We build robot cells for manipulation research, and our customers now ask for a hand that can use ordinary tools on either side of a bench.
We want a dexterous robotic hand with its forearm, supplied as one unit that bolts to a robot arm.

1. Five digits with sixteen joints, eleven of them driven independently.
2. The same unit serves as a left or a right hand. Each finger bends at least 75° to either side of straight at its first two joints. The thumb swings at least 80° toward either face of the palm.
3. Each fingertip and the thumb tip push with 12 N, digit straight, for 10 s in every minute, all five together. Each also holds 0.4 kg for as long as asked.
4. An unloaded finger goes from straight to fully closed in 0.7 s.
5. Human tools must fit: palm no wider than 105 mm without the thumb, no digit thicker than 20 mm.
6. At most 410 mm high and 1.7 kg. The forearm stays within a 115 mm circle about the flange's axis.
7. It mounts on an ISO 9409-1-50-4-M6 flange: four M6 on a 50 mm circle, 31.5 mm pilot, 6 mm dowel, 63 mm outside diameter.
8. The robot gives 24 V DC ±5% behind a 4 A breaker, and CAN, through one M8 four-pin plug. There is no room for an outside control box.
9. Every tip senses touch on both faces.
10. A push on a tip beyond its rating must make the digit give way, not break, and the hand must work again without tools.
11. Whatever wears in the drive can be replaced on a lab bench with hand tools, with nothing to unglue.
12. Dry indoor use at up to 25 °C, with no fan.
13. We expect 200 a year. This is a premium product: function comes before cost, but tooling must pay back at that number.

# The design

**What the fingertip asks of the forearm**

1. **Loads.** I make the links 32, 24.5 and 28.5 mm long, with the work bearing 22.5 mm up the tip. The lever to a finger's base is 32 + 24.5 + 22.5 = 79 mm, so 12 N needs 0.95 N m. The thumb's swing axis lies 17 mm further back: 96 mm and 1.15 N m. Holding 0.4 kg (3.9 N) needs 0.31 and 0.38 N m.

2. **Motors in the forearm, tendons to the joints.** A servo of this torque measures 34 x 20 x 23 mm, too big for a 20 mm digit. Push rods from the forearm fail on the two-way bend: at 87° a crank keeps cos 87° = 5% of its lever. A tendon on a round drum keeps nearly its full lever both ways. Each drive is one spool with two opposed tendons.

3. **Eleven drives for sixteen joints.** The five end joints follow the middle ones through crossed cords, at 4.5/6.3 = 0.71. The fingers' spread is fixed, because driving it would take drives from the bending joints.

4. **An oval forearm.** The servos stand back to back on a 4 mm spine, six on one side and five on the other. At 20.2 mm pitch the taller stack is 121 mm. With spools and rails the width is 81 mm, but the depth needed is far less. A round shell would fit the 115 mm circle, yet would add 28 mm of depth that holds nothing. The foot is therefore 100 x 72 mm.

**One ratio for force and speed**

5. **Spool and drum.** Pitch radii are 2.75 and 5.1 mm, a ratio of 1.85. The spool's root is 4.9 mm, just over eight diameters of the 0.6 mm braid, so it can't shrink much. With 0.68 N m at the servo's current limit and 80% efficiency, a joint gets 0.68 x 1.85 x 0.8 = 1.01 N m, and 0.45 N m for good. The thumb's swing has a longer lever, and 5.1 mm would leave it 1.01/0.096 = 10.5 N at the tip. Its drum therefore has 6 mm, which gives 0.68 x 2.18 x 0.8 = 1.19 N m, or 0.52 N m for good, and a slower swing. A middle joint's tendons also pass the base joint on a 2.7 mm radius. A full fist thus takes (5.1 x 90 + 2.7 x 87)/2.75 = 252° of spool, or 0.59 s at 426°/s.

6. **The tendon.** Peak pull is 680/2.75 = 247 N. I choose hollow UHMWPE braid that breaks at 450 N or more, because it can be spliced into an eye. A knot would waste about half its strength where the load is highest.

**Giving way before the braid does**

7. **A slip clutch on every spool.** A 288:1 servo hardly back-drives, so a knock goes straight into the braid: the middle joint's tendon moves the end joint too, so 1 N at a straight tip is (47 + 0.71 x 22.5)/5.1, or about 12 N, in it. A current limit can't help with that. A disc spring of about 280 N squeezes a bronze hub between spool and nut. With friction 0.2 at radii of 8.5 and 4.1 mm it slips at 0.2 x 280 x 12.6 = 0.71 N m; each is set to 0.70 to 0.75 N m. Both tendons of a loop share the spool, so a slip leaves them taut and the digit only has to find its zero again.

8. **Rails for the spools.** Each spool's far end runs in a bronze bush in a 7075 rail that butts on the wrist plate. Without it, the servo's output bearing would carry the whole pull on an overhang.

**Joints inside 17.4 mm**

9. **Pins and bushes.** Ball bearings that fit the lugs would pass their static rating under the tendons. I use greased phosphor bronze bushes on hardened 2.02 mm pins, pressed into 2.00 mm bores in 7075 forks. The most loaded joint bush sees an estimated 43 MPa.

10. **The thumb.** It repeats the finger on a root that swings ±90° about an axis in the palm's plane. Its four tendons each take a turn round a roller on the swing shaft. The two of a pair pass on opposite faces, so swinging lengthens one as much as it shortens the other.

11. **Slack.** Tendons run in sheaths from the wrist plate to the knuckles and thumb guides. One sheath of each loop, and both at the thumb's swing, stand on hollow screws with 6 mm of take-up. Past about 50° of swing, the swing's pulling tendon bears on the end of its screw, so these ends must be rounded and polished, which isn't in the model yet. Every sheath ends in a sprung ferrule: the loaded side seats hard, and the other lifts to keep its tendon on the pulleys.

**Touch, current and heat**

12. **Touch.** A force-sensing strip lies on each face of a tip's core, under a rubber skin. Both strips share one pair of wires, and the sign of the drive's torque tells which face is pressed.

13. **Supply.** Eleven servos at 0.6 A and 12 V take 79 W, or 3.5 A when the supply is at its lowest, 22.8 V; with converter losses I estimate 3.8 A. Two boards on the spine's edges split the 12 V load, and a third in the palm reads the tips.

14. **Heat.** The servo cases are pasted to the 6061 spine, which leads heat to the wrist plate and base. For a steady hold I estimate 63 °C at the cases and 52 °C at the shell in a 25 °C room.

**Making 200 a year**

- Palm, frame, links, knuckles, guides and plates: milled from aluminium. Dies would not pay back. 7075 goes into the digits and the tendons' supports, 6061 elsewhere.
- Forearm shell: milled from extruded oval tube, which saves boring out a solid block.
- Spools, hubs, nuts, bushes, rollers, ferrules and tensioners: turned from bar.
- Pads and skins: nitrile rubber from simple press moulds; the link pads are cured on their links.
- Bought: servos, braid, sheaths, dowels, disc springs, touch strips, M8 socket, hot-surface signs, screws.

**Order of assembly**

1. Cure the pads on the links, press in bushes and eye pins, and build each digit with its tendons, cords and touch lead.
2. Fit the thumb root and shaft to the palm frame, then the thumb's links, the fingers, the guides and the palm board.
3. Join wrist plate, spine, cuff and palm frame.
4. Set each clutch on the bench; mount servos and rails.
5. Fit sheaths, string the tendons, knot them through the hollow spools, and tension. Then mount the two forearm boards and plug in the leads.
6. Close the palm with three screws from the back. Slide on ring and shell from below, fit the socket, and close with the base.

For service, the base stays on the robot and the hand lifts off it. With shell and palm halves off, a new tendon is spliced round its pin through the joint's window.

**Check against the brief**

- Joints and two-way use: met. Fingers ±87° and ±90° (75° asked), thumb swing ±90° (80° asked).
- 12 N: to be tested. By working it is at least 1.01/0.079 = 12.8 N for bending, and 1.19/0.096 = 12.4 N for the thumb's swing, if sheaths and pulleys lose no more than 20%. 10 s in every minute is 0.6 x √(10/60) = 0.245 A RMS a servo, under the controller's 0.265 A.
- 0.4 kg held: met on torque (0.38 of 0.52 N m at worst); temperature and the braid's creep to be tested.
- Closing time: 0.59 s by working; to be tested.
- Size: met. Height 369 of 410 mm, palm 92 of 105, digits 17.4 of 20, forearm 100 of 115 without the robot's plug.
- Mass: not shown yet. My budget was 1.3 kg; I estimate the pieces at nearer 1.5 kg, of 1.7 kg allowed. To be weighed.
- Flange: met (four 6.6 mm holes on 50 mm, 31.49 mm spigot, 6 mm dowel hole, 64 mm recess). Supply: power and CAN share one M8 socket, with all control inside; the current is to be tested, since 3.8 A leaves little under the 4 A breaker.
- Touch: both faces covered; sensitivity to be tested.
- Overload: to be tested. A straight finger should yield at its middle joint, at 21 to 28 N. The braid then sees up to 273/0.8 = 341 N, against about 405 N for its splice. In a curled finger a coupling cord comes closest to its limit, at an estimated 253 N of 280 N. **Missed for a sideways push on a finger, and for an end-on push on any straight digit**: there is no joint, and so no clutch, in that direction. Sprung seats under the digits would cost palm room and stiffness, so I ask the buyer: may the robot's force limit guard against these pushes, once I have worked out what a digit bears?
- Service: met for tendons, sheaths, servos and clutches. Thread locker holds the clutch nuts, so servo, clutch and spool are supplied as one spare, already set. The tendons of every drive below it on that side run across its face, so they come off their spools with its own two, and all are then strung again: twelve for the top drive of the six. The top two on each side come out downward, so the drives under them, as far as the third, come off first. **Missed for all bushes and the idlers and cord drums on the joint pins**: the pins and bushes need a press. Pins and bushes must become sliding fits, with a screw to keep each pin from turning and wearing its fork, which may thicken the digits. **Missed for the rollers in the thumb's root** too: their shaft can't come out while the thumb's touch lead runs through it, and that lead is glued into the root. It needs a clip or clamp instead. Changing a coupling cord is to be tested. Pads and tip skins are bonded.
- Dry room, no fan: none is fitted, but the temperatures are to be tested; the shell will feel hot after long holds. At 52 °C it can burn a hand that grips it for a minute, so it carries a hot-surface sign on front and back, and must cool before anyone lifts the unit off its base.
- Cost: not costed. Payback of the moulds and the shell's extrusion die at 200 a year is to be worked out.

Other points stay open. Tendon life is untested, and needs cycling at full grip. The lowest slip setting is only 3% above the current limit, so slip must be measured warm and worn, and the spring or setting changed if it falls below 0.68 N m. There are no joint encoders, so the hand homes at power-up and estimates tendon stretch from current. The joints are open to dust.

**Not yet in the model that follows**

Release waits for all four:

- pins and bushes that hand tools can free
- a clip or clamp, in place of glue, for the touch lead in the thumb's root
- rounded, polished ends on the thumb swing's hollow screws
- the buyer's answer on sideways and end-on pushes

design.py (build123d, millimetres) builds the pieces and their assembly, and ends with product, the parts list, where each made piece names the folder of its shop programs. Its other words: bodies: what moves as one, the first standing still; joins: how the copies of a body hold; joints: a tree, each at 0 in the pose drawn; stops: copies that meet at the end of a range; couples: gears, screws, belts and cables; springs: their two ends; cables: drawn only; order: each copy with the way it comes from, and how far; show: about six seconds of the product at work; yearly: how many are made in a year; spec: the ratings, loads, sizes and flows of such a product; drives: what moves each axis; tools: tool points with their payload; harnesses: wires and cables with their ends, holds and runs, cut to length. Part 1 of 3:

FILE: design.py
"""Two-way tendon hand on an oval forearm: five like digits, sixteen joints, eleven servos."""
import functools
import math

from build123d import *


PITCH = {2: 0.4, 2.5: 0.45, 3: 0.5, 4: 0.7, 6: 1, 8: 1}
CLEAR = {2: 2.2, 2.5: 2.7, 3: 3.4, 4: 4.5, 6: 6.6}
SUNK_HEAD = 2.24  # ISO 10642 head, in screw diameters
FIT, LEAD_IN, MOUTH = 0.05, 0.3, 0.6  # play a side at spigots, and the chamfers that lead one piece into another

# Digit. Each link has its origin on its own joint: X along the pin, Z toward the tip.
FIRST_LEN, MIDDLE_LEN, TIP_LEN = 32, 24.5, 28.5
KNUCKLE_SIZE, FIRST_SIZE, MIDDLE_SIZE, TIP_SIZE = (17.4, 17), (17.2, 16.8), (16.6, 16.4), (16, 16.2)
CORNER_R = 6.5
BEND, BASE_BEND = 90, 87  # to each side of straight; the first pad then lies on the palm's pad
SILL = 6.4  # from a pin to the floor and to the roof of its window
CHEEK_R, CHEEK_HALF, RELIEF_R = 8, 6.3, 8.3
FORK, END_FORK, FORK_BLEND = 6, 5, 0.76  # half the gap between cheeks, and the radius at their feet
SIDE_GAP = 0.3
LUG_IN, LUG_OUT, LUG_R = 3.7, FORK - SIDE_GAP, 5.7
END_LUG_IN, END_LUG_OUT, END_LUG_R = (-3.2, 1.8), END_FORK - SIDE_GAP, 3.8
PIN_D, PIN_SEAT, PIN_RUN = 2.01, 2, 2.07  # the captive pins, and the bores in which all pins are pressed and run
JOINT_PIN_D, JOINT_PIN_LEN = 2.02, 15.8  # a hardened oversize dowel; only its press fit in the cheeks holds it
# Greased bronze bushes stop on their flanges, which run against the cheeks. The most loaded has 43 MPa at full grip
BUSH_SEAT, BUSH_FLANGE, BUSH_FLANGE_T, BUSH_LEN, LONG_BUSH_LEN, BUSH_GRIP, BUSH_LEAD = 3, 5, 0.25, 2, 5.8, 0.02, 0.15
LONG_BUSH_RELIEF = (2.2, 1.7)  # its tail stays clear of the pin
PAD_T, PAD_EDGE, PAD_ARCH, PAD_ARCH_R, PAD_BEVEL = 1, 7.5, 9.4, 17, 0.5  # a pad's lower edge arches over the cheeks
FINE_RIB_FROM, FINE_RIB_PITCH, FINE_RIB_GAP, FINE_RIB_DEPTH, TIP_RIBS_TO = 9, 1.1, 0.4, 0.15, 19.5
FIRST_POCKET, FIRST_POCKET_R, FIRST_FLOOR = (11.9, 12), 3.3, 12.5
FLOOR_WAY_X, FLOOR_WAY_Y, FLOOR_WAY_D, FLOOR_WIRE = -2.5, 3.4, 2.2, (0.4, -1.6)  # each tendon and the touch lead have a hole of their own
MIDDLE_POCKET, MIDDLE_POCKET_R, MIDDLE_POCKET_X = (6.4, 9), 2.5, 0.3
PEG_D, PEG_LEN = 1.5, 8  # coiled spring pins; 1.65 across when free
PAD_PIN_Z = 11.5
TENDON_D, CORD_D, SHEATH_D, SHEATH_SEAT = 0.6, 0.5, 2, 2.1  # no tendon runs on a root under 8 of its diameters
# Tendons and cords end in locked eye splices. The buried tail doubles the braid to this diameter for this length, and tapers out over as much again
TENDON_SPLICE, CORD_SPLICE, CORD_EYE_LEN = (0.85, 15), (0.7, 10), 4
# Each driven joint has a drum with a pin across its groove, on which the two tendons' eyes lie side by side, over a flat on the root.
DRUM_ROOT, GROOVE_W, FLANGE_T, GROOVE_ROOF = 9.6, 1.6, 0.6, 7.2
EYE_PIN_Z, EYE_FLAT_Z, EYE_BLEND, LANE_X = 5.3, 3.4, 2.5, 0.35
EYE_HEAD_D, EYE_HEAD_T = 2.8, 0.2  # the pin is pressed in to its head, which the cheek or yoke beside it keeps in
BASE_DRUM_X, BASE_DRUM_D, BASE_DRUM_EAR = LUG_IN - GROOVE_W / 2, 11, 6  # the lug is its outer flange
MIDDLE_DRUM_X = FLANGE_T + GROOVE_W / 2 - LUG_OUT  # a groove in the lug's rim
FIRST_LUG_IN, MIDDLE_LUG_IN = (-LUG_IN, LUG_IN - GROOVE_W - FLANGE_T), (GROOVE_W + 2 * FLANGE_T - LUG_OUT, LUG_IN)
IDLER_X, IDLER_W, IDLER_D, IDLER_ROOT, IDLER_GROOVE = -1.9, 3.5, 5.8, 4.8, 3  # a turn of each tendon takes 2.1, and walks 0.3 each way
CORD_X, CORD_DRUM_W, CORD_DRUM_D, CORD_DRUM_ROOT, CORD_GROOVE = -1.5, 2.7, 4.9, 4, 2.1  # it turns freely between a lug and a long bush
END_PULLEY_X, END_PULLEY_W, END_PULLEY_D, END_PULLEY_ROOT, PULLEY_PIN_FOOT, PULLEY_PIN_LEN = -1.7, 2.8, 7.2, 5.8, 1.6, 7.8
# Both coupling cords hang on a slider in the first link, which a screw draws down by up to 2
SLIDER_X, SLIDER_Z, SLIDER_SCREW, SLIDER_THREAD, ANCHOR_Z, ANCHOR_LEN = 0.9, (14.5, 21.2), (2.7, 2.8), 5.3, 16.3, 11.8
BLADE_W, BLADE_ROOT, BLADE_Z, BLADE_R = 8, 5.5, 24, 2  # the tip's core
# One sensor lies on each face of the core. The skin is bonded to the core's flanks and collar only, stands clear of its faces and nose,
# and presses on each sensor with a rib
STRIP, SKIN_RELIEF, TOUCH_RIB_W, TOUCH_RIB_FROM, TOUCH_SQUEEZE = (5, 10, 0.4), 0.8, 4, 15.5, 0.1
TOOL_Z = 22.5  # where a fingertip bears on the work
WIRE_X, WIRE_D, WIRE_EYE_D, WIRE_EYE_Z = 0.7, 2, 3, 13  # the touch lead's lane, between idler and base drum
TIP_ROWS = [(PAD_EDGE, *TIP_SIZE), (12, 15.8, 15.9), (16, 15.3, 15.2), (20, 14.6, 13.9), (23, 13.7, 12.3),
            (25.5, 12.1, 10), (27.2, 9.6, 7.3), (28.1, 6.6, 4.6), (TIP_LEN, 2.6, 1.6)]  # height, width, depth
KNUCKLE_FOOT, TANG, TANG_R, TANG_END, SEAT_Z = 9, (15.4, 14), 2.5, 21.5, 13.5  # below the pin
TANG_SCREW_X, TANG_SCREW_Z, TANG_HEAD_Y, HEAD_SEAT_D = 5.6, 17.5, 4.5, 4  # two screws clamp the tang's front leg on the frame's tapped web; the slot's play lies behind
WAY_X, WAY_Y, WAY_D, TANG_SPOT_D, SPOT_DEPTH = 2.3, 4.8, 1.7, 5, 0.3
# One sheath of each loop stands on a hollow screw, which a tommy pin turns out by up to 6 for a standing pull of 15 N
TENSIONER_D, TENSIONER_THREAD, TENSIONER_RUN_OUT, TENSIONER_OUT = 3, 10.5, 1, 3
TENSIONER_HEAD_D, TENSIONER_HEAD, TOMMY_D = 4, 2, 1
# Every sheath ends in a sprung ferrule. A pull over 4.5 N seats it on its shoulder, so the drive is stiff. When a grip stretches
# the other tendon of the loop (2.9 at most), it lifts as far and keeps its own taut with 2 N or more
FERRULE_STEM, FERRULE_D, FERRULE_FLANGE_T, FERRULE_BORE, FERRULE_SEAT_LEN = (1.62, 6), 2.8, 0.6, 1, 4.5
SPRING_D, SPRING_WIRE, SPRING_COILS, SPRING_FREE, SPRING_LEN = 3.7, 0.4, 8, 11, 5.2

# The knuckles stand on an arc, about the centre that the palm's top and its ribs share.
FAN_X, FAN_Z, FAN_R, FAN_FIRST, FAN_STEP = -7, 175, 108.5, -14.3, 13.35
LEAN = {"index": -11, "middle": 0, "ring": 10, "little": 19.5}

# Thumb. U runs from the swing axis toward the tip, V along that axis toward the fingers.
SWING_X, SWING_Z, THUMB_LEAN, THUMB_POSE, SWING, THUMB_BEND = -28.7, 220, 45, 5, 90, 55
ROOT_LEN, ROOT_R, ROOT_V, ROOT_HALF, ROOT_NECK = 17, 8, (-7.7, 9.7), 7.3, ((6.5, -13), (9, -9))
TRACKS, TRACK_W, TRACK_TOP = (-5.7, -1.5, 1.5, 5.7), 2.2, 6.2
ROOT_WAYS, ROOT_WAY_D, ROOT_WAY_LEN = [(3.1, TRACKS[0]), (-2.8, -2)], 2, 12  # two tendons go straight on to the base joint
TURN_PIN_X, TURN_PIN_V, TURN_PIN_LEN, TURN_PIN_DEPTH = 0.9, 4.6, 9.8, 11.8  # the other two cross over, each round a sheave on this pin
TURN_SHEAVE_D, TURN_SHEAVE_ROOT, SHEAVE_POCKET, SHEAVE_POCKET_R = 5.9, 4.8, 7.4, 0.85
ROOT_PIN_V, ROOT_PIN_LEAN, PUNCH_D = 8.2, 15, 1.3  # both pins of the root can be punched out; the cross pin leans to pass the sheaves' pin
SHAFT_D, SHAFT_BORE, SHAFT_RUN, SHAFT_V = 3.98, 4, 4.03, (-12, 21)
SWING_SEAT, SWING_FLANGE, YOKE_T = 6, 8, 4  # the swing shaft's bushes
ROOT_WIRE_V, ROOT_WIRE_D, SHAFT_WIRE_D = sum(TRACKS[:2]) / 2, 1.4, 2.4  # the thumb's wires pass inside a fin, and leave along the swing axis
TRACK_IDLER_W, TRACK_IDLER_D = 2.1, 5.2  # a plain roller, with the root's fins for flanges: a turn takes 1.3, and walks 0.35 each way
SWING_PULLEY_V, SWING_PULLEY_D, SWING_PULLEY_W, SWING_HUB_D, SWING_HUB_LEN, SWING_PIN_V = 16, 13, 3, 8, 3.2, 19
SWING_RISE = 0.9  # the swing drum's root, flat and eye pin stand so much further out than the other drums', for the thumb's longer lever
SWING_STOP_D, SWING_STOP_BLEND = 17, 0.6  # a sector of the pulley, whose shoulders meet the frame's web at each end of the swing
GUIDE_U, GUIDE_V, GUIDE_T, GUIDE_SCREW_V = (-23, -15), (-11.5, 18.5), 6, (-8.8, 10.5)
GUIDE_SEATS, GUIDE_THREADS, GUIDE_SPOT_D = TRACKS[::2], (*TRACKS[1::2], SWING_PULLEY_V), 4
SLOT_V, SLOT_END, SLOT_FROM = (-8, 10), -9, 6.2
SLOT_R = 1.65  # the corners of the thumb's slot
SLOT_FLARE, SLOT_END_FLARE, SLOT_RISE, SLOT_WALL = 2, 4.5, 11.3, 1.2

# Palm rows: height, left, right, half depth
WRIST_Z = 178
PALM_ROWS = [(WRIST_Z, -36.5, 36.5, 22.5, 0.55), (212, -43.7, 44.8, 17, 0.81), (246, -44.7, 47.4, 14, 0.91), (280, -42.2, 46.4, 12.6, 0.97)]
PALM_R, PALM_EDGE_R, PALM_WALL, PALM_ROOF = 101, 1.5, 2.7, 1.5
PALM_PAD_T, PALM_PAD_TOP, PAD_LINE_V = 1.5, 2.2, 18.2
PAD_STEP = [(-0.5, 18), (2, 20.5)]  # depth and V of the bevel under the pad's edge
RIB_PITCH, RIB_GAP, RIB_DEPTH, RIB_COUNT, RIB_MARGIN = 1.75, 0.6, 0.3, 36, 3
SHELL_SCREWS, BOSS_D, HOLLOW_R = [(-17.5, 251), (19.5, 244), (17, 209.5)], 7, 2.5
SHELL_HEAD_Y, SHELL_HEAD_D, SHELL_THREAD = 10.4, 5, 4.3  # three screws from the back hold both halves, and come out through the pad
WEB_T, FRAME_T, STEM_W, STEM_TOP, POST_D = 4, 12, 24, 189, 6.5
FRAME_EDGE = [(12, 180), (34, 200), (40, 225), (40, 248)]
STEM_SCREW_X, STEM_THREAD, STEM_WINDOW, STEM_WINDOW_Z = 8, 9, (12, 22), 172
YOKE_U, YOKE_BEVEL, YOKE_GAP_U, RAIL_U, PULLEY_WINDOW, PULLEY_WINDOW_U = (-13.5, 5.3), 1.6, -9.5, 25, (16.9, 9), 0.95
NOTCH_W, NOTCH_LEN = 4, 14  # lets a finger's wires out under its knuckle
TOUCH_SOCKETS = {"index": (-12.4, 5.9), "middle": (-6.2, 5.9), "ring": (6.2, 5.9), "little": (12.4, 5.9), "thumb": (-12.9, -0.45)}
PALM_BOARD, PALM_BOARD_AT, PALM_BOARD_HOLES, BOARD_POST_D, BOARD_POST_H = (33, 19, 1), (19.5, 226), [(-13.5, -6), (13.5, -6)], 4.5, 1

# Forearm. Every section is an ellipse whose half depth is its half width less OVAL.
OVAL = 14
BASE_T, SHELL_TOP, RING_TOP = 6, 140, 143
SHELL_ROWS = [(BASE_T, 50), (40, 48.5), (75, 46.9), (105, 45.6), (125, 44.4), (SHELL_TOP, 42.9)]
CUFF_ROWS = [(RING_TOP, 42.5), (160, 39.9), (WRIST_Z, 36.5)]
RING_HALF = 42.7
NECK_BORE, NECK_FROM, SHELL_BORE, SHELL_RELIEFS = 41, 104, 43.9, [(26, 50, 46), (50, 74, 45)]
GROOVES, GROOVE_H, GROOVE_FLOORS = (133, 136.6), 1.5, (43.1, 42.7)
LIGHT, LIGHT_R, LIGHT_Z, LIGHT_Y, LIGHT_PLAY = (8.5, 2, 3), 0.85, 130.5, 29.9, 0.15
LOW_SCREW_X, LOW_SCREW_Y, LOW_SCREW_Z, LOW_SEAT_D = 30.2, 25.6, 17.5, 8.5
TOP_SCREW_X, TOP_SCREW_Z, TOP_SCREW_SINK = 43.9, 124.5, 1
INLET_Z, INLET_Y, INLET_SEAT_D, INLET_THREAD = 17.5, 34.8, 12.7, 6  # M8 x 1 socket to IEC 61076-2-104
HOT_SIGN, HOT_SIGN_Y, HOT_SIGN_Z = (20, 0.3), 29.7, 116  # a label in a flat seat on the shell's front and back
SPIGOT_TOP, BASE_LUG, BASE_LUG_R, BASE_LUG_Y, BASE_LUG_TOP, BASE_LUG_PLAY = 9, (9, 8), 2.5, 19.2, 21.5, 0.3
BASE_LUG_LEAD, BASE_FLOOR, TONGUE_FOOT, SEAM = 1.9, 5, 5.5, 0.3  # the lugs' chamfer also clears the lowest clutch
# The tool's side of ISO 9409-1-50-4-M6: a 31.5 h7 spigot in a recess that clears the robot's 63 flange, a dowel hole, and seats for M6 heads inside
FLANGE_PCD, FLANGE_PILOT, FLANGE_RECESS, FLANGE_FACE, FLANGE_DOWEL, FLANGE_SEAT_D, FLANGE_SEAT_Z = 50, 31.49, 64, 2.5, 6, 11, 7
PLATE_Z, PLATE_TOP, EAR_W, EAR_FOOT, LAP_X, LAP_TOP = 138.5, 144.5, 7, 112, 38.5, 119.5
PLATE_WAY_D, PLATE_SEAT_LEN, PLATE_WIRE, PLATE_WIRE_D = 1.2, 3, (10, -17), 7
CUFF_WALL, CUFF_FLAT, CUFF_SCREW_Y, CUFF_THREAD = 1.8, 20.3, 23.3, 5.5
SPINE_T, SPINE_W, SPINE_SCREW_Y, SPINE_THREAD = 4, 35, 10, 7.5
# The spine is the servos' heat sink. Its head is pasted to the wrist plate, and its foot presses a soft pad on the base
HEAT_PAD, HEAT_PAD_X, HEAT_PAD_SQUEEZE, FOOT_T, KEY_WAY_D = (9, SPINE_W, 1), 7.5, 0.25, 4, 5
FOOT_X, SPINE_FOOT = HEAT_PAD_X + HEAT_PAD[0] / 2, SPIGOT_TOP + HEAT_PAD[2] - HEAT_PAD_SQUEEZE
TONGUE_W, TONGUE_Y = 19.8, 4  # off centre, so that the base goes on one way round only
STIFFENER_W, STIFFENER_Y, STIFFENER_Z = 18, (17.2, 18.3), (37, 117)  # an I-section, against the tendons' pull
BOARD_R, SOCKET_X, SOCKET_Y, LINK_AT = 1.5, 10, (31, 11, 19, -2, -22, -30), (-6.8, -46)  # a servo's socket on its board, by level
POWER_TAIL, HEADER_AT, HEADER_PEGS, HEADER_PEG_D = 12, (-4.2, -50), [(-7.18, 0), (-7.18, -7.5)], 1.7  # Molex Nano-Fit 105313
BOARD, BOARD_Z, BOARD_Y, BOARD_HOLES, BOARD_TAB, BOARD_THREAD = (30, 101, 1.6), 82.5, 18.7, (-36, 4, 43), 5, 5.5

# Drives: bus servos back to back on the spine, each with a spool whose far end runs in a rail
SERVO, SERVO_NOSE, HORN_D, HORN_T, HORN_PCD, HORN_WELL = (34, 20, 23), 9.5, 16, 3, 12, (6, 1.2)
SERVO_HOLES, SERVO_SEAT, SERVO_LEAD_Z = (30, 16), 1.5, 18
SERVO_TOP, SERVO_PITCH = 127.5, 20.2
SERVO_RATED, SERVO_PEAK, SERVO_AMPS, SERVO_SPEED = 0.3, 0.68, 0.6, 426  # N m for good, N m at the set current limit, that limit, degrees a second
EFFICIENCY = 0.8  # of sheaths and idlers
# A slip clutch lies between each horn and its spool. A disc spring between hub and spool draws the lip of the spool's nut against the hub's skirt.
CLUTCH_SLIP = (0.7, 0.75)  # N m either way, with the faces dry; the nut is turned to this, and locked on the spool with thread locker
HUB_D, HUB_T, HUB_SKIRT, HUB_BORE = 17.8, 0.7, 1, 5
HUB_SCREW_HEAD, HUB_SCREW_LEN, HUB_SCREW_SINK = 3, 3, 0.05  # JCIS 10-70 miniature countersunk screws
DISC_SPRING, DISC_SPRING_FREE, DISC_SPRING_SQUEEZE, DISC_SPRING_PLAY = (16, 8.2, 0.6), 1.05, 0.2, 0.25  # DIN 2093 B 16, drawn free
NUT_D, NUT_PITCH, NUT_BORE, NUT_THREAD, NUT_TOP, NUT_LIP_D, NUT_LIP_T = 20, 0.5, 18, 2, 2.2, 16.2, 0.8
SPANNER_D, SPANNER_PCD, NUT_TOMMY_Z = 1.5, 13, -0.4  # a pin spanner holds the spool, and a hook spanner turns the nut
SPOOL_DISC, SPOOL_DISC_Z, SPOOL_ROOT, SPOOL_GROOVE, SPOOL_RIM, SPOOL_RIM_T = 18.5, (0.9, 2.3), 4.9, 4.5, 7.2, 0.4
SPOOL_PILOT, JOURNAL_D, SPOOL_LEN = (4.97, 0.5), 3.47, 9.5
SPOOL_TURNS, SPOOL_EYES, SPOOL_EYE_D = 2.5, (2.75, 6.35), 0.8  # each tendon's turns at rest, and its hole into the core
KNOT_ROOM_D, KNOT_ROOM_LEN = 2.3, 8.5  # the core is open through the journal, so the knots are tied from outside the rail
RAIL_X, RAIL_W, RAIL_FOOT, RAIL_RIB_X, RAIL_PLAY, RAIL_CORNER_R = (35.5, 37.5), 21, 21, 40.4, 0.1, 1.7
RAIL_BUSH_BORE, RAIL_SEAT, RAIL_FLANGE = 3.53, 4.5, 5.5
FAN_OUT = 2.45  # each lower tendon passes so much further out than the one above

# Wires by pin: net, size and colour, amps
INLET_WIRES = [("VIN", "AWG22 PTFE brown", 4), ("CANH", "AWG26 silicone white", 0.05), ("GND", "AWG22 PTFE blue", 4), ("CANL", "AWG26 silicone black", 0.05)]
LINK_WIRES = [*[("+24V_LINK", "AWG28 silicone red", 0.9)] * 2, *[("GND", "AWG28 silicone black", 0.9)] * 2,
              ("BUS", "AWG28 silicone white", 0.01), ("CANH", "AWG28 silicone yellow", 0.05), ("CANL", "AWG28 silicone green", 0.05)]
PALM_WIRES = [(net, f"AWG30 PTFE {colour}", 0.01) for net, colour in (("GND", "black"), ("+3V3", "red"), ("SDA", "blue"), ("SCL", "yellow"))]

JOINT_R, SPOOL_R, IDLER_R, TRACK_R, TURN_R = ((d + TENDON_D) / 2 for d in (DRUM_ROOT, SPOOL_ROOT, IDLER_ROOT, TRACK_IDLER_D, TURN_SHEAVE_ROOT))
COUPLING = (CORD_DRUM_ROOT + CORD_D) / (END_PULLEY_ROOT + CORD_D)
CORD_CROSS = math.degrees(math.asin(((CORD_DRUM_ROOT + END_PULLEY_ROOT) / 2 + CORD_D) / MIDDLE_LEN))
SERVO_OFFSET = SERVO[0] / 2 - SERVO_NOSE
SPOOL_PITCH = (SPOOL_EYES[1] - SPOOL_EYES[0]) / (2 * SPOOL_TURNS + 0.5)  # both tendons lie in one helix, and leave it half a turn apart
GUIDE_X = (WEB_T + GUIDE_T) / 2
BOTTOM = (Align.CENTER, Align.CENTER, Align.MIN)
X, Y, Z = Vector(1, 0, 0), Vector(0, 1, 0), Vector(0, 0, 1)
ROOT_PIN_WAY = Z.rotate(Axis.Y, -ROOT_PIN_LEAN)

FINGERS = {name: Pos(FAN_X, 0, FAN_Z) * Rot(0, FAN_FIRST + k * FAN_STEP, 0) * Pos(0, 0, FAN_R) * Rot(0, lean - FAN_FIRST - k * FAN_STEP, 0)
           for k, (name, lean) in enumerate(LEAN.items())}
SWING_AT = Pos(SWING_X, 0, SWING_Z) * Rot(0, -THUMB_LEAN, 0) * Rot(0, 0, -90)  # X to the front, Y along V, Z along U
# Each drive's side of the spine and its level from the top.
DRIVES = {"index middle": (-1, 0), "index base": (-1, 1), "middle middle": (-1, 2), "middle base": (-1, 3), "ring middle": (-1, 4), "ring base": (-1, 5),
          "little base": (1, 0), "little middle": (1, 1), "thumb swing": (1, 2), "thumb middle": (1, 3), "thumb base": (1, 4)}


def point(place, x=0, y=0, z=0):
    return (place * Pos(x, y, z)).position


def way(place, x=0, y=0, z=0):
    return point(place, x, y, z) - place.position


def in_palm(place, x=0, y=0, z=0):
    """X and Z in the palm's plane."""
    p = point(place, x, y, z)
    return p.X, p.Z


def uv(u, v):
    return in_palm(SWING_AT, 0, v, u)


def column(side, level):
    """Spools stand in turn toward the back (1) and the front (-1)."""
    return side * (-1) ** (level + 1)


def servo_place(side, level):
    c = column(side, level)
    return Plane((side * SPINE_T / 2, c * SERVO_OFFSET, SERVO_TOP - level * SERVO_PITCH), x_dir=(0, c, 0), z_dir=(side, 0, 0)).location


def servo_screws(side, level):
    """Two corners on a diagonal; the servo behind takes the other two."""
    return [servo_place(side, level) * Pos(s * SERVO_HOLES[0] / 2 - SERVO_OFFSET, s * SERVO_HOLES[1] / 2, SERVO[2] - SERVO_SEAT) for s in (1, -1)]


def servo_sockets(face):
    """Reference and place on the back (1) or front (-1) board, for each servo whose tail looks that way."""
    return {name: (f"J{10 + level}", -face * side * SOCKET_X, SOCKET_Y[level]) for name, (side, level) in DRIVES.items() if column(side, level) == -face}


def servo_wires(ref):
    """Each socket has its 12 V through a fuse of its own."""
    return [("GND", "AWG28 silicone black", SERVO_AMPS), (f"12V_{ref}", "AWG28 silicone red", SERVO_AMPS), ("BUS", "AWG28 silicone white", 0.01)]


def plate_ways(side, level):
    """Where a spool's inner and outer tendon pass the wrist plate."""
    c, rank = column(side, level), level // 2
    spread = SPOOL_R + rank * FAN_OUT
    return [(side * (32.4, 31.7, 31)[rank], c * (SERVO_OFFSET + spread)),
            (side * (32.5, 32.5, 32.5, 32.5, 31.3, 34.1)[level], c * max(SERVO_OFFSET - spread, 0))]


def idler_turn(side, thumb=False):
    """Where a middle joint's tendon comes onto the idler and leaves it: the two turns lie in one helix, of the other hand in the thumb."""
    return [IDLER_X + (side if thumb else -side) * pitches * TENDON_D for pitches in (1.25, 0.25)]


def tang_way(joint, side):
    """Where a sheath enters a knuckle, and its aim at the pulley or idler, so that the tendon rubs on no edge."""
    x, tangent = {"base": (WAY_X, Vector(BASE_DRUM_X, side * JOINT_R)), "middle": (-WAY_X, Vector(idler_turn(side)[0], side * IDLER_R))}[joint]
    mouth = Vector(x, side * WAY_Y, -TANG_END)
    return mouth, (tangent - mouth).normalized()


def guide_way(v):
    """The same for a thumb guide, whose plain ways serve on the frame's front and whose tapped ones on its back."""
    middle = Vector(0, v, sum(GUIDE_U) / 2)
    aim = (Vector((v in TRACKS) * (GUIDE_X - TRACK_R) * (1 if v in GUIDE_THREADS else -1), v) - middle).normalized()
    return middle + aim * (GUIDE_U[0] - middle.Z) / aim.Z, aim


def ferrule_seat(mouth, aim, tensioned):
    """Where a ferrule's shoulder lies: on a tensioner's head, or on a spot face."""
    return mouth + aim * (-TENSIONER_OUT - TENSIONER_HEAD if tensioned else SPOT_DEPTH)


TANG_SEATS, TANG_THREADS = ([tang_way(joint, side) for joint in ("base", "middle")] for side in (-1, 1))


# Features that many pieces share

def hole(at, along, d, depth):
    with Locations(Plane(at, z_dir=along)):
        Cylinder(d / 2, depth, align=BOTTOM, mode=Mode.SUBTRACT)


def through(at, along, d, length):
    hole(Vector(at) - along * length / 2, along, d, length)


def lead_in(at, along, d):
    with Locations(Plane(at, z_dir=along)):
        Cone(d / 2 + LEAD_IN, d / 2 - LEAD_IN, 2 * LEAD_IN, align=BOTTOM, mode=Mode.SUBTRACT)


def reamed(at, along, d, length):
    """A bore about a middle point, with a lead-in at each end."""
    through(at, along, d, length + 1)
    for s in (-1, 1):
        lead_in(Vector(at) - along * s * length / 2, along * s, d)


def tapped(at, along, d, depth, spare=3):
    hole(at, along, d, depth)
    hole(at, along, d - PITCH[d], depth + spare * PITCH[d])


def countersunk(at, along, d, depth, sunk=0):
    """The seat of an ISO 10642 screw whose head ends at "at"."""
    hole(at, along, CLEAR[d], depth)
    with Locations(Plane(Vector(at) - along * sunk, z_dir=along)):
        Cone(SUNK_HEAD * d / 2 + sunk, d / 2, (SUNK_HEAD - 1) * d / 2 + sunk, align=BOTTOM, mode=Mode.SUBTRACT)


def outline(plane, points):
    with BuildSketch(plane) as sketch:
        Polygon(*points, align=None)
    return sketch.sketch


def turned(steps, bore=0):
    """Half the section of a stepped round piece, from (diameter, from, to)."""
    return outline(Plane.XZ, [(bore / 2, steps[0][1]), *((d / 2, z) for d, *ends in steps for z in ends), (bore / 2, steps[-1][2])])


def rounded(size, radius, z, x=0):
    with BuildSketch(Plane((x, 0, z))) as sketch:
        RectangleRounded(*size, radius)
    return sketch.sketch


def oval(z, half):
    with BuildSketch(Plane.XY.offset(z)) as sketch:
        Ellipse(half, half - OVAL)
    return sketch.sketch


def block(xs, ys, zs, mode=Mode.ADD):
    with Locations((sum(xs) / 2, sum(ys) / 2, sum(zs) / 2)):
        Box(*(abs(b - a) for a, b in (xs, ys, zs)), mode=mode)


# Digits

def side_view(foot, pin, lug_r=0):
    """A link seen along its pins, mitred at each joint so that it folds square to either side."""
    reach = CHEEK_HALF + 2.4
    low = [(CHEEK_HALF, foot), (reach, foot + reach - CHEEK_HALF)] if lug_r else [(reach, foot)]
    half = [*low, (reach, pin - SILL - reach + CHEEK_HALF), (CHEEK_HALF, pin - SILL), (CHEEK_HALF, pin)]
    with BuildSketch(Plane.YZ) as sketch:
        with Locations((0, pin)):
            Circle(CHEEK_R)
            Rectangle(2 * CHEEK_HALF, 3 * CHEEK_R, mode=Mode.INTERSECT)
        Polygon(*half, *((-y, z) for y, z in half[::-1]), align=None)
        if lug_r:
            Circle(lug_r)
            Rectangle(2 * lug_r, foot, align=(Align.CENTER, Align.MIN))
    return sketch.sketch


def pad_view(length):
    """What a pad covers, seen along the pins."""
    with BuildSketch(Plane.YZ) as sketch:
        with Locations((0, length / 2)):
            Rectangle(3 * CHEEK_R, length - 2 * PAD_EDGE)
        with Locations((0, PAD_ARCH - PAD_ARCH_R)):
            Circle(PAD_ARCH_R, mode=Mode.SUBTRACT)
    return sketch.sketch


def sleeve(size, length, proud=0):
    with BuildPart() as band:
        extrude(rounded([s + 2 * proud for s in size], CORNER_R + proud, 0), length)
        extrude(rounded([s - 2 * PAD_T for s in size], CORNER_R - PAD_T, 0), length, mode=Mode.SUBTRACT)
        extrude(pad_view(length), size[0], both=True, mode=Mode.INTERSECT)
    return band.part


def cut_fork(pin, half, size):
    extrude(Plane.XZ * Pos(0, pin + SILL) * rounded((2 * half, 4 * SILL), FORK_BLEND, 0), 10, both=True, mode=Mode.SUBTRACT)
    reamed((0, 0, pin), X, PIN_SEAT, size[0])


def cut_lugs(inner, outer):
    block(inner, (-10, 10), (-10, SILL), Mode.SUBTRACT)
    for s in (-1, 1):
        hole((s * outer, 0, 0), s * X, 2 * RELIEF_R, 5)
        block((s * outer, s * 10), (-10, 10), (0, SILL), Mode.SUBTRACT)


def make_knuckle():
    with BuildPart() as knuckle:
        extrude(rounded(KNUCKLE_SIZE, CORNER_R, -KNUCKLE_FOOT), KNUCKLE_FOOT + CHEEK_R + 1)
        extrude(side_view(-TANG_END, 0), 10, both=True, mode=Mode.INTERSECT)
        extrude(rounded(TANG, TANG_R, -TANG_END), TANG_END - KNUCKLE_FOOT)
        cut_fork(0, FORK, KNUCKLE_SIZE)
        block((-10, 10), (-WEB_T / 2, WEB_T / 2 + 2 * FIT), (-TANG_END, -SEAT_Z), Mode.SUBTRACT)
        for mouth, aim in TANG_SEATS + TANG_THREADS:
            hole(mouth - aim, aim, WAY_D, TANG_END)
        for mouth, aim in TANG_SEATS:
            through(mouth, aim, TANG_SPOT_D, 2 * SPOT_DEPTH)
        for mouth, aim in TANG_THREADS:
            tapped(mouth - aim, aim, TENSIONER_D, TENSIONER_THREAD + 1)
        hole((WIRE_X, 0, -SEAT_Z), Z, WIRE_D, SEAT_Z)
        lead_in((WIRE_X, 0, -SILL), -Z, WIRE_D)
        for x in (-TANG_SCREW_X, TANG_SCREW_X):
            hole((x, 0, -TANG_SCREW_Z), -Y, CLEAR[2], 10)
            with BuildSketch(Plane.XZ.offset(TANG_HEAD_Y)):
                SlotCenterPoint((2 * x, -TANG_SCREW_Z), (x, -TANG_SCREW_Z), HEAD_SEAT_D)
            extrude(amount=5, mode=Mode.SUBTRACT)
    return knuckle.part


def drum_groove(x, roof=GROOVE_ROOF, rise=0):
    with BuildPart() as groove:
        with BuildSketch(Plane.XZ):
            with Locations((x, 0)):
                SlotOverall(2 * roof, GROOVE_W, rotation=90)
        extrude(amount=10, both=True)
        with BuildSketch(Plane.YZ.offset(x)) as root:
            Circle(DRUM_ROOT / 2 + rise)
            with Locations((0, EYE_FLAT_Z + rise)):
                Rectangle(DRUM_ROOT, DRUM_ROOT, align=(Align.CENTER, Align.MIN), mode=Mode.SUBTRACT)
            fillet(root.vertices().group_by(Axis.Y)[-1], EYE_BLEND)
        extrude(amount=GROOVE_W, both=True, mode=Mode.SUBTRACT)
    return groove.part


def make_first_link():
    with BuildPart() as link:
        extrude(rounded(FIRST_SIZE, CORNER_R, -10), FIRST_LEN + 20)
        extrude(side_view(SILL, FIRST_LEN, LUG_R), 10, both=True, mode=Mode.INTERSECT)
        cut_fork(FIRST_LEN, FORK, FIRST_SIZE)
        cut_lugs((-LUG_IN, LUG_IN), LUG_OUT)
        with BuildSketch(Plane.YZ.offset(LUG_IN)):  # the base drum, with an ear up to the roof for the eye pin
            Circle(BASE_DRUM_D / 2)
            Rectangle(BASE_DRUM_EAR, SILL, align=(Align.CENTER, Align.MIN))
        extrude(amount=-GROOVE_W - FLANGE_T)
        add(drum_groove(BASE_DRUM_X), mode=Mode.SUBTRACT)
        hole((0, 0, EYE_PIN_Z), X, PIN_SEAT, LUG_OUT)
        add(sleeve(FIRST_SIZE, FIRST_LEN, proud=1), mode=Mode.SUBTRACT)
        extrude(rounded(FIRST_POCKET, FIRST_POCKET_R, FIRST_FLOOR), FIRST_LEN, mode=Mode.SUBTRACT)
        reamed((0, 0, 0), X, BUSH_SEAT, 2 * LUG_OUT)
        for spot, d in (((FLOOR_WAY_X, -FLOOR_WAY_Y), FLOOR_WAY_D), ((FLOOR_WAY_X, FLOOR_WAY_Y), FLOOR_WAY_D), (FLOOR_WIRE, WIRE_D)):
            hole((*spot, SILL), Z, d, FIRST_FLOOR)
        tapped((*SLIDER_SCREW, FIRST_FLOOR), -Z, 2, SLIDER_THREAD, spare=2)
    return link.part


def make_middle_link():
    with BuildPart() as link:
        extrude(rounded(MIDDLE_SIZE, CORNER_R, -10), MIDDLE_LEN + 20)
        extrude(side_view(SILL, MIDDLE_LEN, LUG_R), 10, both=True, mode=Mode.INTERSECT)
        cut_fork(MIDDLE_LEN, END_FORK, MIDDLE_SIZE)
        cut_lugs(MIDDLE_LUG_IN, LUG_OUT)
        add(drum_groove(MIDDLE_DRUM_X), mode=Mode.SUBTRACT)
        hole((0, 0, EYE_PIN_Z), -X, PIN_SEAT, LUG_OUT)
        add(sleeve(MIDDLE_SIZE, MIDDLE_LEN, proud=1), mode=Mode.SUBTRACT)
        extrude(rounded(MIDDLE_POCKET, MIDDLE_POCKET_R, SILL, MIDDLE_POCKET_X), MIDDLE_LEN, mode=Mode.SUBTRACT)
        reamed((0, 0, 0), X, BUSH_SEAT, 2 * LUG_OUT)
        hole((0, 0, PAD_PIN_Z), X, PEG_D, 10)
    return link.part


def make_cord_slider():
    with BuildPart() as slider:
        extrude(rounded([s - 2 * FIT for s in FIRST_POCKET], FIRST_POCKET_R, SLIDER_Z[0]), SLIDER_Z[1] - SLIDER_Z[0])
        split(bisect_by=Plane.YZ.offset(SLIDER_X))
        through((0, 0, ANCHOR_Z), X, PIN_SEAT, 20)
        hole((*SLIDER_SCREW, SLIDER_Z[0]), Z, CLEAR[2], 10)
    return slider.part


BLADE_LEAN = math.atan2(BLADE_ROOT, BLADE_Z - PAD_EDGE) - math.asin(BLADE_R / math.hypot(BLADE_ROOT, BLADE_Z - PAD_EDGE))


def blade_view(grow=0):
    """The tip's core seen along the pin: a wedge with a round nose."""
    r, lean = BLADE_R + grow, BLADE_LEAN
    foot, y, z = BLADE_ROOT + grow / math.cos(lean), r * math.cos(lean), BLADE_Z + r * math.sin(lean)
    with BuildSketch(Plane.YZ) as sketch:
        with BuildLine():
            Polyline((-y, z), (-foot, PAD_EDGE), (foot, PAD_EDGE), (y, z))
            ThreePointArc((y, z), (0, BLADE_Z + r), (-y, z))
        make_face()
    return sketch.sketch


def make_tip_core():
    with BuildPart() as core:
        extrude(rounded(TIP_SIZE, CORNER_R, -10), 20)
        extrude(side_view(SILL, TIP_LEN, END_LUG_R), 10, both=True, mode=Mode.INTERSECT)
        extrude(pad_view(TIP_LEN), 10, both=True, mode=Mode.SUBTRACT)
        cut_lugs(END_LUG_IN, END_LUG_OUT)
        extrude(blade_view(), BLADE_W / 2, both=True)
        reamed((0, 0, 0), X, BUSH_SEAT, 2 * END_LUG_OUT)
        hole((END_PULLEY_X, 0, 0), Z, PIN_SEAT, PULLEY_PIN_FOOT + PULLEY_PIN_LEN)
        hole((END_PULLEY_X, 0, 0), Z, PIN_SEAT - 0.1, PULLEY_PIN_FOOT + PULLEY_PIN_LEN + 0.7)
        hole((WIRE_X, 0, 0), Z, WIRE_D, WIRE_EYE_Z)
        through((WIRE_X, 0, WIRE_EYE_Z), Y, WIRE_EYE_D, 20)
    return core.part


def fine_furrows(under, top):
    """The gaps between a digit's fine ribs, down to the body under them."""
    with BuildPart() as furrows:
        with Locations(*[(0, 0, FINE_RIB_FROM + k * FINE_RIB_PITCH) for k in range(1 + int((top - FINE_RIB_FROM) / FINE_RIB_PITCH))]):
            Box(30, 30, FINE_RIB_GAP)
        add(under, mode=Mode.SUBTRACT)
    return furrows.part


def tip_body(under=0):
    with BuildPart() as body:
        loft([rounded((w - 2 * under, d - 2 * under), CORNER_R * min(w, d) / min(TIP_SIZE) - under, z) for z, w, d in TIP_ROWS])
    return body.part


def tip_outside():
    with BuildPart() as outside:
        add(tip_body())
        add(fine_furrows(tip_body(FINE_RIB_DEPTH), TIP_RIBS_TO), mode=Mode.SUBTRACT)
    return outside.part


def tip_room():
    with BuildPart() as room:
        extrude(blade_view(SKIN_RELIEF), BLADE_W / 2, both=True)
        block((-TOUCH_RIB_W / 2, TOUCH_RIB_W / 2), (-10, 10), (TOUCH_RIB_FROM, TIP_LEN), Mode.SUBTRACT)
        split(bisect_by=Plane.XY.offset(BLADE_Z + BLADE_R), keep=Keep.BOTTOM)
        extrude(blade_view(STRIP[2] - TOUCH_SQUEEZE), BLADE_W / 2, both=True)
        with Locations((0, 0, PAD_ARCH - PAD_ARCH_R)):
            Cylinder(PAD_ARCH_R, 20, rotation=(0, 90, 0))
    return room.part


def make_tip_skin():
    with BuildPart() as skin:
        add(tip_outside())
        add(tip_room(), mode=Mode.SUBTRACT)
    return skin.part


def pad_bevel(size, length):
    y, z = size[1] / 2 - PAD_BEVEL, PAD_EDGE
    half = [(y - 1, z - 1), (y + 2, z + 2), (y + 2, length - z - 2), (y - 1, length - z + 1)]
    return outline(Plane.YZ, [*half, *((-y, z) for y, z in half[::-1])])


def link_pad(size, length):
    with BuildPart() as under:
        extrude(rounded([s - 2 * FINE_RIB_DEPTH for s in size], CORNER_R - FINE_RIB_DEPTH, 0), length)
    with BuildPart() as pad:
        add(sleeve(size, length))
        extrude(pad_bevel(size, length), 10, both=True, mode=Mode.INTERSECT)
        add(fine_furrows(under.part, length - PAD_EDGE - 1), mode=Mode.SUBTRACT)
    return pad.part


def make_first_pad():
    return link_pad(FIRST_SIZE, FIRST_LEN)


def make_middle_pad():
    with BuildPart() as pad:
        add(link_pad(MIDDLE_SIZE, MIDDLE_LEN))
        hole((0, 0, PAD_PIN_Z), X, PEG_D, 10)
    return pad.part


def sheave(d, root, width, groove=GROOVE_W):
    return [(d, -width / 2, -groove / 2), (root, -groove / 2, groove / 2), (d, groove / 2, width / 2)]


def flanged(seat, length, flange=BUSH_FLANGE):
    return [(flange, -BUSH_FLANGE_T, 0), (seat + BUSH_GRIP, 0, length)]


END_PULLEY = sheave(END_PULLEY_D, END_PULLEY_ROOT, END_PULLEY_W)
SWING_PULLEY = [(SWING_STOP_D, -SWING_PULLEY_W / 2, SWING_PULLEY_W / 2), (SWING_HUB_D, SWING_PULLEY_W / 2, SWING_PULLEY_W / 2 + SWING_HUB_LEN)]
SWING_DRUM = Plane((0, 0, 0), x_dir=Z, z_dir=-Y).location
TRACK_IDLER = [(TRACK_IDLER_D, -TRACK_IDLER_W / 2, TRACK_IDLER_W / 2)]
TURN_SHEAVE = sheave(TURN_SHEAVE_D, TURN_SHEAVE_ROOT, TRACK_IDLER_W)
IDLER = sheave(IDLER_D, IDLER_ROOT, IDLER_W, IDLER_GROOVE)
CORD_DRUM = sheave(CORD_DRUM_D, CORD_DRUM_ROOT, CORD_DRUM_W, CORD_GROOVE)
JOINT_BUSH, LONG_BUSH = flanged(BUSH_SEAT, BUSH_LEN), flanged(BUSH_SEAT, LONG_BUSH_LEN)

SWING_BUSH, RAIL_BUSH = flanged(SWING_SEAT, YOKE_T, SWING_FLANGE), flanged(RAIL_SEAT, RAIL_X[1] - RAIL_X[0], RAIL_FLANGE)
EYE_PIN, LONG_EYE_PIN = ([(EYE_HEAD_D, -EYE_HEAD_T, 0), (PIN_D, 0, length)] for length in (LUG_OUT + MIDDLE_LUG_IN[0], LUG_OUT - FIRST_LUG_IN[1]))


def bush(steps, bore):
    with BuildPart() as part:
        revolve(turned(steps, bore))
        chamfer(part.edges().group_by(Axis.Z)[-1].sort_by(SortBy.RADIUS)[-1], BUSH_LEAD)
    return part.part


def make_joint_bush():
    return bush(JOINT_BUSH, PIN_RUN)


def make_long_bush():
    """It keeps the idler or the cord drum out of the touch lead's lane; at the end joint it centres the pulley."""
    with BuildPart() as part:
        add(bush(LONG_BUSH, PIN_RUN))
        hole((0, 0, LONG_BUSH_LEN), -Z, *LONG_BUSH_RELIEF)
    return part.part


def make_eye_pin():
    return bush(EYE_PIN, 0)


def make_long_eye_pin():
    return bush(LONG_EYE_PIN, 0)


def make_end_pulley():
    with BuildPart() as pulley:
        revolve(turned(END_PULLEY, BUSH_SEAT))
        block((-5, 5), (END_PULLEY_ROOT / 2, 5), (-5, 5), Mode.SUBTRACT)  # the cords' eyes lie on this flat, round the pin
        hole((0, 0, 0), Y, PIN_SEAT + FIT, END_PULLEY_D)
    return pulley.part


def make_idler():
    with BuildPart() as idler:
        revolve(turned(IDLER, PIN_RUN))
    return idler.part


def make_cord_drum():
    with BuildPart() as drum:
        revolve(turned(CORD_DRUM, PIN_RUN))
    return drum.part


# Thumb swing

SHAFT_PINS = [(ROOT_PIN_V, ROOT_PIN_WAY.rotate(Axis.X, 90)), (SWING_PIN_V, X)]


def make_thumb_root():
    with BuildPart() as root:
        extrude(rounded(KNUCKLE_SIZE, CORNER_R, ROOT_NECK[0][1]), 25)
        extrude(side_view(-ROOT_LEN, 0), 10, both=True, mode=Mode.INTERSECT)
        half = [*ROOT_NECK, (ROOT_NECK[1][0], 10)]
        extrude(outline(Plane.XZ, [*half, *((-x, z) for x, z in half[::-1])]), ROOT_HALF, both=True, mode=Mode.INTERSECT)
        with Locations(Plane((0, ROOT_V[0], -ROOT_LEN), z_dir=Y)):
            Cylinder(ROOT_R, ROOT_V[1] - ROOT_V[0], align=BOTTOM)
        cut_fork(0, FORK, KNUCKLE_SIZE)
        for v in TRACKS:
            block((-10, 10), (v - TRACK_W / 2, v + TRACK_W / 2), (-ROOT_LEN - 10, TRACK_TOP - ROOT_LEN), Mode.SUBTRACT)
        for x, v in ROOT_WAYS:
            hole((x, v, 0), -Z, ROOT_WAY_D, ROOT_WAY_LEN)
        with BuildSketch():
            with Locations(*[(TURN_PIN_X, v) for v in TRACKS[2:]]):
                RectangleRounded(SHEAVE_POCKET, TRACK_W, SHEAVE_POCKET_R)
        extrude(amount=-ROOT_LEN, mode=Mode.SUBTRACT)
        through((0, 0, -ROOT_LEN), Y, SHAFT_BORE, 30)
        hole((0, ROOT_WIRE_V, 0), -Z, ROOT_WIRE_D, ROOT_LEN)
        through((0, ROOT_PIN_V, -ROOT_LEN), ROOT_PIN_WAY, PEG_D, 2 * ROOT_R + 1)
        hole((TURN_PIN_X, ROOT_V[1], TRACK_TOP - ROOT_LEN), -Y, PIN_SEAT, TURN_PIN_DEPTH)
        hole((TURN_PIN_X, 0, TRACK_TOP - ROOT_LEN), -Y, PUNCH_D, 10)
    return root.part


def make_swing_shaft():
    with BuildPart() as shaft:
        revolve(turned([(SHAFT_D, *SHAFT_V)]))
        chamfer(shaft.edges().filter_by(GeomType.CIRCLE), LEAD_IN)
        for v, across in SHAFT_PINS:
            through((0, 0, v), across, PEG_D, 10)
        hole((0, 0, SHAFT_V[0]), Z, SHAFT_WIRE_D, ROOT_WIRE_V - SHAFT_V[0] + 1)
        hole((0, 0, ROOT_WIRE_V), -Y, WIRE_D, SHAFT_D)
    return shaft.part


def make_swing_pulley():
    with BuildPart() as pulley:
        revolve(turned(SWING_PULLEY, SHAFT_BORE))
        through((0, 0, SWING_PIN_V - SWING_PULLEY_V), X, PEG_D, 10)
        with BuildSketch() as waste:
            with Locations((0, -WEB_T / 2)):
                Rectangle(2 * SWING_STOP_D, SWING_STOP_D, align=(Align.CENTER, Align.MIN))
            Circle(SWING_PULLEY_D / 2, mode=Mode.SUBTRACT)
            fillet(waste.vertices().group_by(Axis.Y)[0], SWING_STOP_BLEND)
        extrude(amount=SWING_PULLEY_W, both=True, mode=Mode.SUBTRACT)
        add(SWING_DRUM * drum_groove(0, SWING_STOP_D, SWING_RISE), mode=Mode.SUBTRACT)
        through((0, -EYE_PIN_Z - SWING_RISE, 0), Z, PIN_SEAT, 2 * SWING_PULLEY_W)
    return pulley.part


def make_track_idler():
    with BuildPart() as idler:
        revolve(turned(TRACK_IDLER, SHAFT_RUN))
    return idler.part


def make_turning_sheave():
    with BuildPart() as part:
        revolve(turned(TURN_SHEAVE, PIN_RUN))
    return part.part


def make_swing_bush():
    return bush(SWING_BUSH, SHAFT_RUN)


def make_thumb_guide():
    with BuildPart() as guide:
        block((-GUIDE_T / 2, GUIDE_T / 2), GUIDE_V, GUIDE_U)
        for v in GUIDE_THREADS:
            through(*guide_way(v), TENSIONER_D, 20)
        for v in GUIDE_SEATS:
            through(*guide_way(v), WAY_D, 20)
            through(*guide_way(v), GUIDE_SPOT_D, 2 * SPOT_DEPTH)
        for v in GUIDE_SCREW_V:
            through((0, v, sum(GUIDE_U) / 2), X, CLEAR[2.5], 10)
    return guide.part


# Palm

def palm_section(z, left, right, depth, fullness):
    """The front half of the palm at one height."""
    middle = (left + right) / 2
    quarters = [Edge.make_bezier((x, 0, z), (x, -fullness * depth, z), (middle + fullness * (x - middle), -depth, z), (middle, -depth, z)) for x in (right, left)]
    return Face(Wire([*quarters, Edge.make_line((left, 0, z), (right, 0, z))]))


@functools.cache
def palm_body(under):
    """The front half of the palm, so far under its skin, with a true plane where the halves meet."""
    with BuildPart() as body:
        loft([palm_section(z, left + under, right - under, depth - under, full) for z, left, right, depth, full in PALM_ROWS], clean=False)
    return Solid(Shell([Face(face.outer_wire()) if face.is_planar else face for face in body.faces()]))


def fan_disc(radius):
    with BuildSketch(Plane.XZ) as sketch:
        with Locations(Location((FAN_X, FAN_Z), -90)):
            Circle(radius)
    return sketch.sketch


def thumb_area(us, vs, y=0, radius=0):
    with BuildSketch(Plane.XZ.offset(y)) as sketch:
        Polygon(uv(us[0], vs[0]), uv(us[0], vs[1]), uv(us[1], vs[1]), uv(us[1], vs[0]), align=None)
        if radius:
            fillet(sketch.vertices(), radius)
    return sketch.sketch


SLOT_WALL_U, SLOT_WALL_V = SLOT_END - SLOT_END_FLARE - SLOT_WALL, (SLOT_V[0] - SLOT_FLARE - SLOT_WALL, SLOT_V[1] + SLOT_FLARE + SLOT_WALL)
SLOT_CORNERS = [uv(SLOT_WALL_U, SLOT_WALL_V[0]), uv(SLOT_WALL_U, SLOT_WALL_V[1]), uv(44, SLOT_WALL_V[1])]
SLOT_BLOCK = [(-60, SLOT_CORNERS[0][1]), *SLOT_CORNERS, (-60, SLOT_CORNERS[2][1])]  # the metal that stays round the thumb's slot


def palm_room():
    with BuildPart() as whole:
        add(palm_body(PALM_WALL))
        extrude(fan_disc(PALM_R - PALM_PAD_TOP - PALM_ROOF), 30, both=True, mode=Mode.INTERSECT)
    with BuildPart() as room:
        add(whole.part)
        with BuildSketch(Plane.XZ) as walls:
            Polygon(*SLOT_BLOCK, align=None)
            fillet(walls.vertices(), SLOT_WALL)
        extrude(amount=30, both=True, mode=Mode.SUBTRACT)
        with Locations(*[Plane((x, 0, z), z_dir=-Y) for x, z in SHELL_SCREWS]):
            Cylinder(BOSS_D / 2, 30, align=BOTTOM, mode=Mode.SUBTRACT)
        sides = [f for f in room.faces() if f.geom_type != GeomType.BSPLINE and f.center().Y < -1 and WRIST_Z + 1 < f.center().Z < FAN_Z + 85]
        fillet([e for f in sides for e in f.edges() if e.geom_type == GeomType.BSPLINE and e.center().Y < -1], HOLLOW_R)
        add(split(whole.part, Plane.XZ.offset(SLOT_FROM), Keep.BOTTOM, mode=Mode.PRIVATE))
        for x, z in SHELL_SCREWS:
            hole((x, -FRAME_T / 2, z), -Y, BOSS_D, 1)
    return room.part


@functools.cache
def pad_bed():
    with BuildPart() as bed:
        add(palm_body(PALM_PAD_T))
        extrude(fan_disc(PALM_R - PALM_PAD_TOP), 30, both=True, mode=Mode.INTERSECT)
        loft([section(palm_body(under), Plane(on_shaft(v)), mode=Mode.PRIVATE) for under, v in PAD_STEP], ruled=True)
    return bed.part


def pad_room():
    with BuildPart() as room:
        extrude(thumb_area((-100, 100), (PAD_LINE_V, 120)), 30, both=True)
        add(pad_bed(), mode=Mode.SUBTRACT)
    return room.part


@functools.cache
def palm_half():
    with BuildPart() as shell:
        add(palm_body(0))
        add(pad_room(), mode=Mode.SUBTRACT)
        add(palm_room(), mode=Mode.SUBTRACT)
        mouth = thumb_area((SLOT_END - SLOT_END_FLARE, 60), (SLOT_V[0] - SLOT_FLARE, SLOT_V[1] + SLOT_FLARE), SLOT_FROM + SLOT_RISE, SLOT_R)
        loft([*(thumb_area((SLOT_END, 60), SLOT_V, y, SLOT_R) for y in (-1, SLOT_FROM)), mouth], ruled=True, mode=Mode.SUBTRACT)
        with Locations(*[place * Pos(0, 0, -SEAT_Z) for place in FINGERS.values()]):
            Box(TANG[0] + 0.4, TANG[1] + 0.4, SEAT_Z, align=BOTTOM, mode=Mode.SUBTRACT)
    return shell.part


def make_front_palm():
    with BuildPart() as shell:
        add(palm_half())
        for x, z in SHELL_SCREWS:
            tapped((x, -FRAME_T / 2, z), -Y, 2.5, SHELL_THREAD, spare=2)
    return shell.part


def make_back_palm():
    with BuildPart() as shell:
        add(palm_half())
        mirror(about=Plane.XZ, mode=Mode.REPLACE)
        for x, z in SHELL_SCREWS:
            hole((x, 0, z), Y, CLEAR[2.5], SHELL_HEAD_Y)
            hole((x, SHELL_HEAD_Y, z), Y, SHELL_HEAD_D, 10)
    return shell.part


def pad_furrows():
    with BuildPart() as furrows:
        with BuildSketch(Plane.XZ.offset(-1)):
            with Locations(Location((FAN_X, FAN_Z), -90)):
                for k in range(RIB_COUNT):
                    Circle(PALM_R - RIB_MARGIN - k * RIB_PITCH)
                    Circle(PALM_R - RIB_MARGIN - k * RIB_PITCH - RIB_GAP, mode=Mode.SUBTRACT)
        extrude(amount=30)
    return furrows.part.cut(palm_body(RIB_DEPTH))


def pad_outside():
    with BuildPart() as outside:
        add(palm_body(0))
        extrude(fan_disc(PALM_R), 30, both=True, mode=Mode.INTERSECT)
        fillet(outside.faces().filter_by(GeomType.CYLINDER).edges().filter_by_position(Axis.Y, -30, -1), PALM_EDGE_R)
        extrude(thumb_area((-100, 100), (-60, PAD_LINE_V)), 30, both=True, mode=Mode.SUBTRACT)
    return outside.part


def knuckle_collars():
    with BuildPart() as collars:
        for place in FINGERS.values():
            extrude(place * rounded([s + 0.2 for s in KNUCKLE_SIZE], CORNER_R, -KNUCKLE_FOOT - PALM_PAD_TOP), KNUCKLE_FOOT)
    return collars.part


@functools.cache
def make_front_pad():
    with BuildPart() as pad:
        add(pad_outside())
        add(pad_bed(), mode=Mode.SUBTRACT)
        add(knuckle_collars(), mode=Mode.SUBTRACT)
    return pad.part.cut(pad_furrows())


def key_ways():
    """The back pad's holes over the palm screws, before it is mirrored."""
    with BuildPart() as ways:
        with Locations(*[Plane((x, 0, z), z_dir=-Y) for x, z in SHELL_SCREWS]):
            Cylinder(SHELL_HEAD_D / 2, 25, align=BOTTOM)
    return ways.part


def make_back_pad():
    with BuildPart() as pad:
        add(make_front_pad().cut(key_ways()))
        mirror(about=Plane.XZ, mode=Mode.REPLACE)
    return pad.part


YOKE_V = (SLOT_V[0] - YOKE_T, SLOT_V[1] + YOKE_T)
KNUCKLE_SCREWS = [point(place, s * TANG_SCREW_X, 0, -TANG_SCREW_Z) for place in FINGERS.values() for s in (-1, 1)]
GUIDE_SCREWS = [point(SWING_AT, 0, v, sum(GUIDE_U) / 2) for v in GUIDE_SCREW_V]
PALM_BOARD_SCREWS = [Vector(PALM_BOARD_AT[0] + x, 0, PALM_BOARD_AT[1] + z) for x, z in PALM_BOARD_HOLES]


def make_palm_frame():
    seats = [in_palm(place, s * TANG[0] / 2, 0, -SEAT_Z) for place in reversed(FINGERS.values()) for s in (1, -1)]
    nose = [uv(YOKE_U[1], SLOT_V[0]), uv(YOKE_U[1], YOKE_V[0] + YOKE_BEVEL), uv(YOKE_U[1] - YOKE_BEVEL, YOKE_V[0])]
    yoke = [uv(RAIL_U, YOKE_V[1]), uv(RAIL_U, SLOT_V[1]), uv(YOKE_GAP_U, SLOT_V[1]), uv(YOKE_GAP_U, SLOT_V[0]), *nose]
    stem = [(-STEM_W / 2, STEM_TOP - 3), (-STEM_W / 2, PLATE_TOP), (STEM_W / 2, PLATE_TOP)]
    with BuildPart() as frame:
        extrude(outline(Plane.XZ, [*stem, *FRAME_EDGE, *seats, *yoke, uv(GUIDE_U[0], YOKE_V[0])]), WEB_T / 2, both=True)
        extrude(outline(Plane.XZ, [uv(YOKE_U[0], YOKE_V[0]), uv(YOKE_U[0], SLOT_V[0]), *nose]), FRAME_T / 2, both=True)
        extrude(thumb_area((YOKE_U[0], RAIL_U), (SLOT_V[1], YOKE_V[1])), FRAME_T / 2, both=True)
        block((-STEM_W / 2, STEM_W / 2), (-FRAME_T / 2, FRAME_T / 2), (PLATE_TOP, STEM_TOP))
        with Locations(*[Plane((x, 0, z), z_dir=Y) for x, z in SHELL_SCREWS]):
            Cylinder(POST_D / 2, FRAME_T)
            Cylinder(CLEAR[2.5] / 2, FRAME_T, mode=Mode.SUBTRACT)
        with Locations(*[Plane(p, z_dir=-Y) for p in PALM_BOARD_SCREWS]):
            Cylinder(BOARD_POST_D / 2, WEB_T / 2 + BOARD_POST_H, align=BOTTOM)
            Cylinder(2 / 2, FRAME_T, mode=Mode.SUBTRACT)
        with BuildSketch(Plane.XZ):
            with Locations((0, STEM_WINDOW_Z)):
                RectangleRounded(*STEM_WINDOW, 4)
            with Locations(Location(uv(PULLEY_WINDOW_U, YOKE_V[1] + PULLEY_WINDOW[1] / 2), -THUMB_LEAN)):
                RectangleRounded(*PULLEY_WINDOW, 1.7)
            with Locations(*[Location(in_palm(FINGERS[name], z=-SEAT_Z), 90 - lean) for name, lean in LEAN.items()]):
                SlotOverall(2 * NOTCH_LEN, NOTCH_W)
        extrude(amount=FRAME_T, both=True, mode=Mode.SUBTRACT)
        for places, d in ((KNUCKLE_SCREWS, 2), (GUIDE_SCREWS, CLEAR[2.5])):
            for p in places:
                through(p, Y, d, FRAME_T)
        hole(point(SWING_AT, y=YOKE_V[0]), way(SWING_AT, y=1), SWING_SEAT, YOKE_V[1] - YOKE_V[0])
        lead_in(point(SWING_AT, y=YOKE_V[0]), way(SWING_AT, y=1), SWING_SEAT)
        for s in (-1, 1):
            tapped((s * STEM_SCREW_X, 0, PLATE_TOP), Z, 4, STEM_THREAD)
    return frame.part
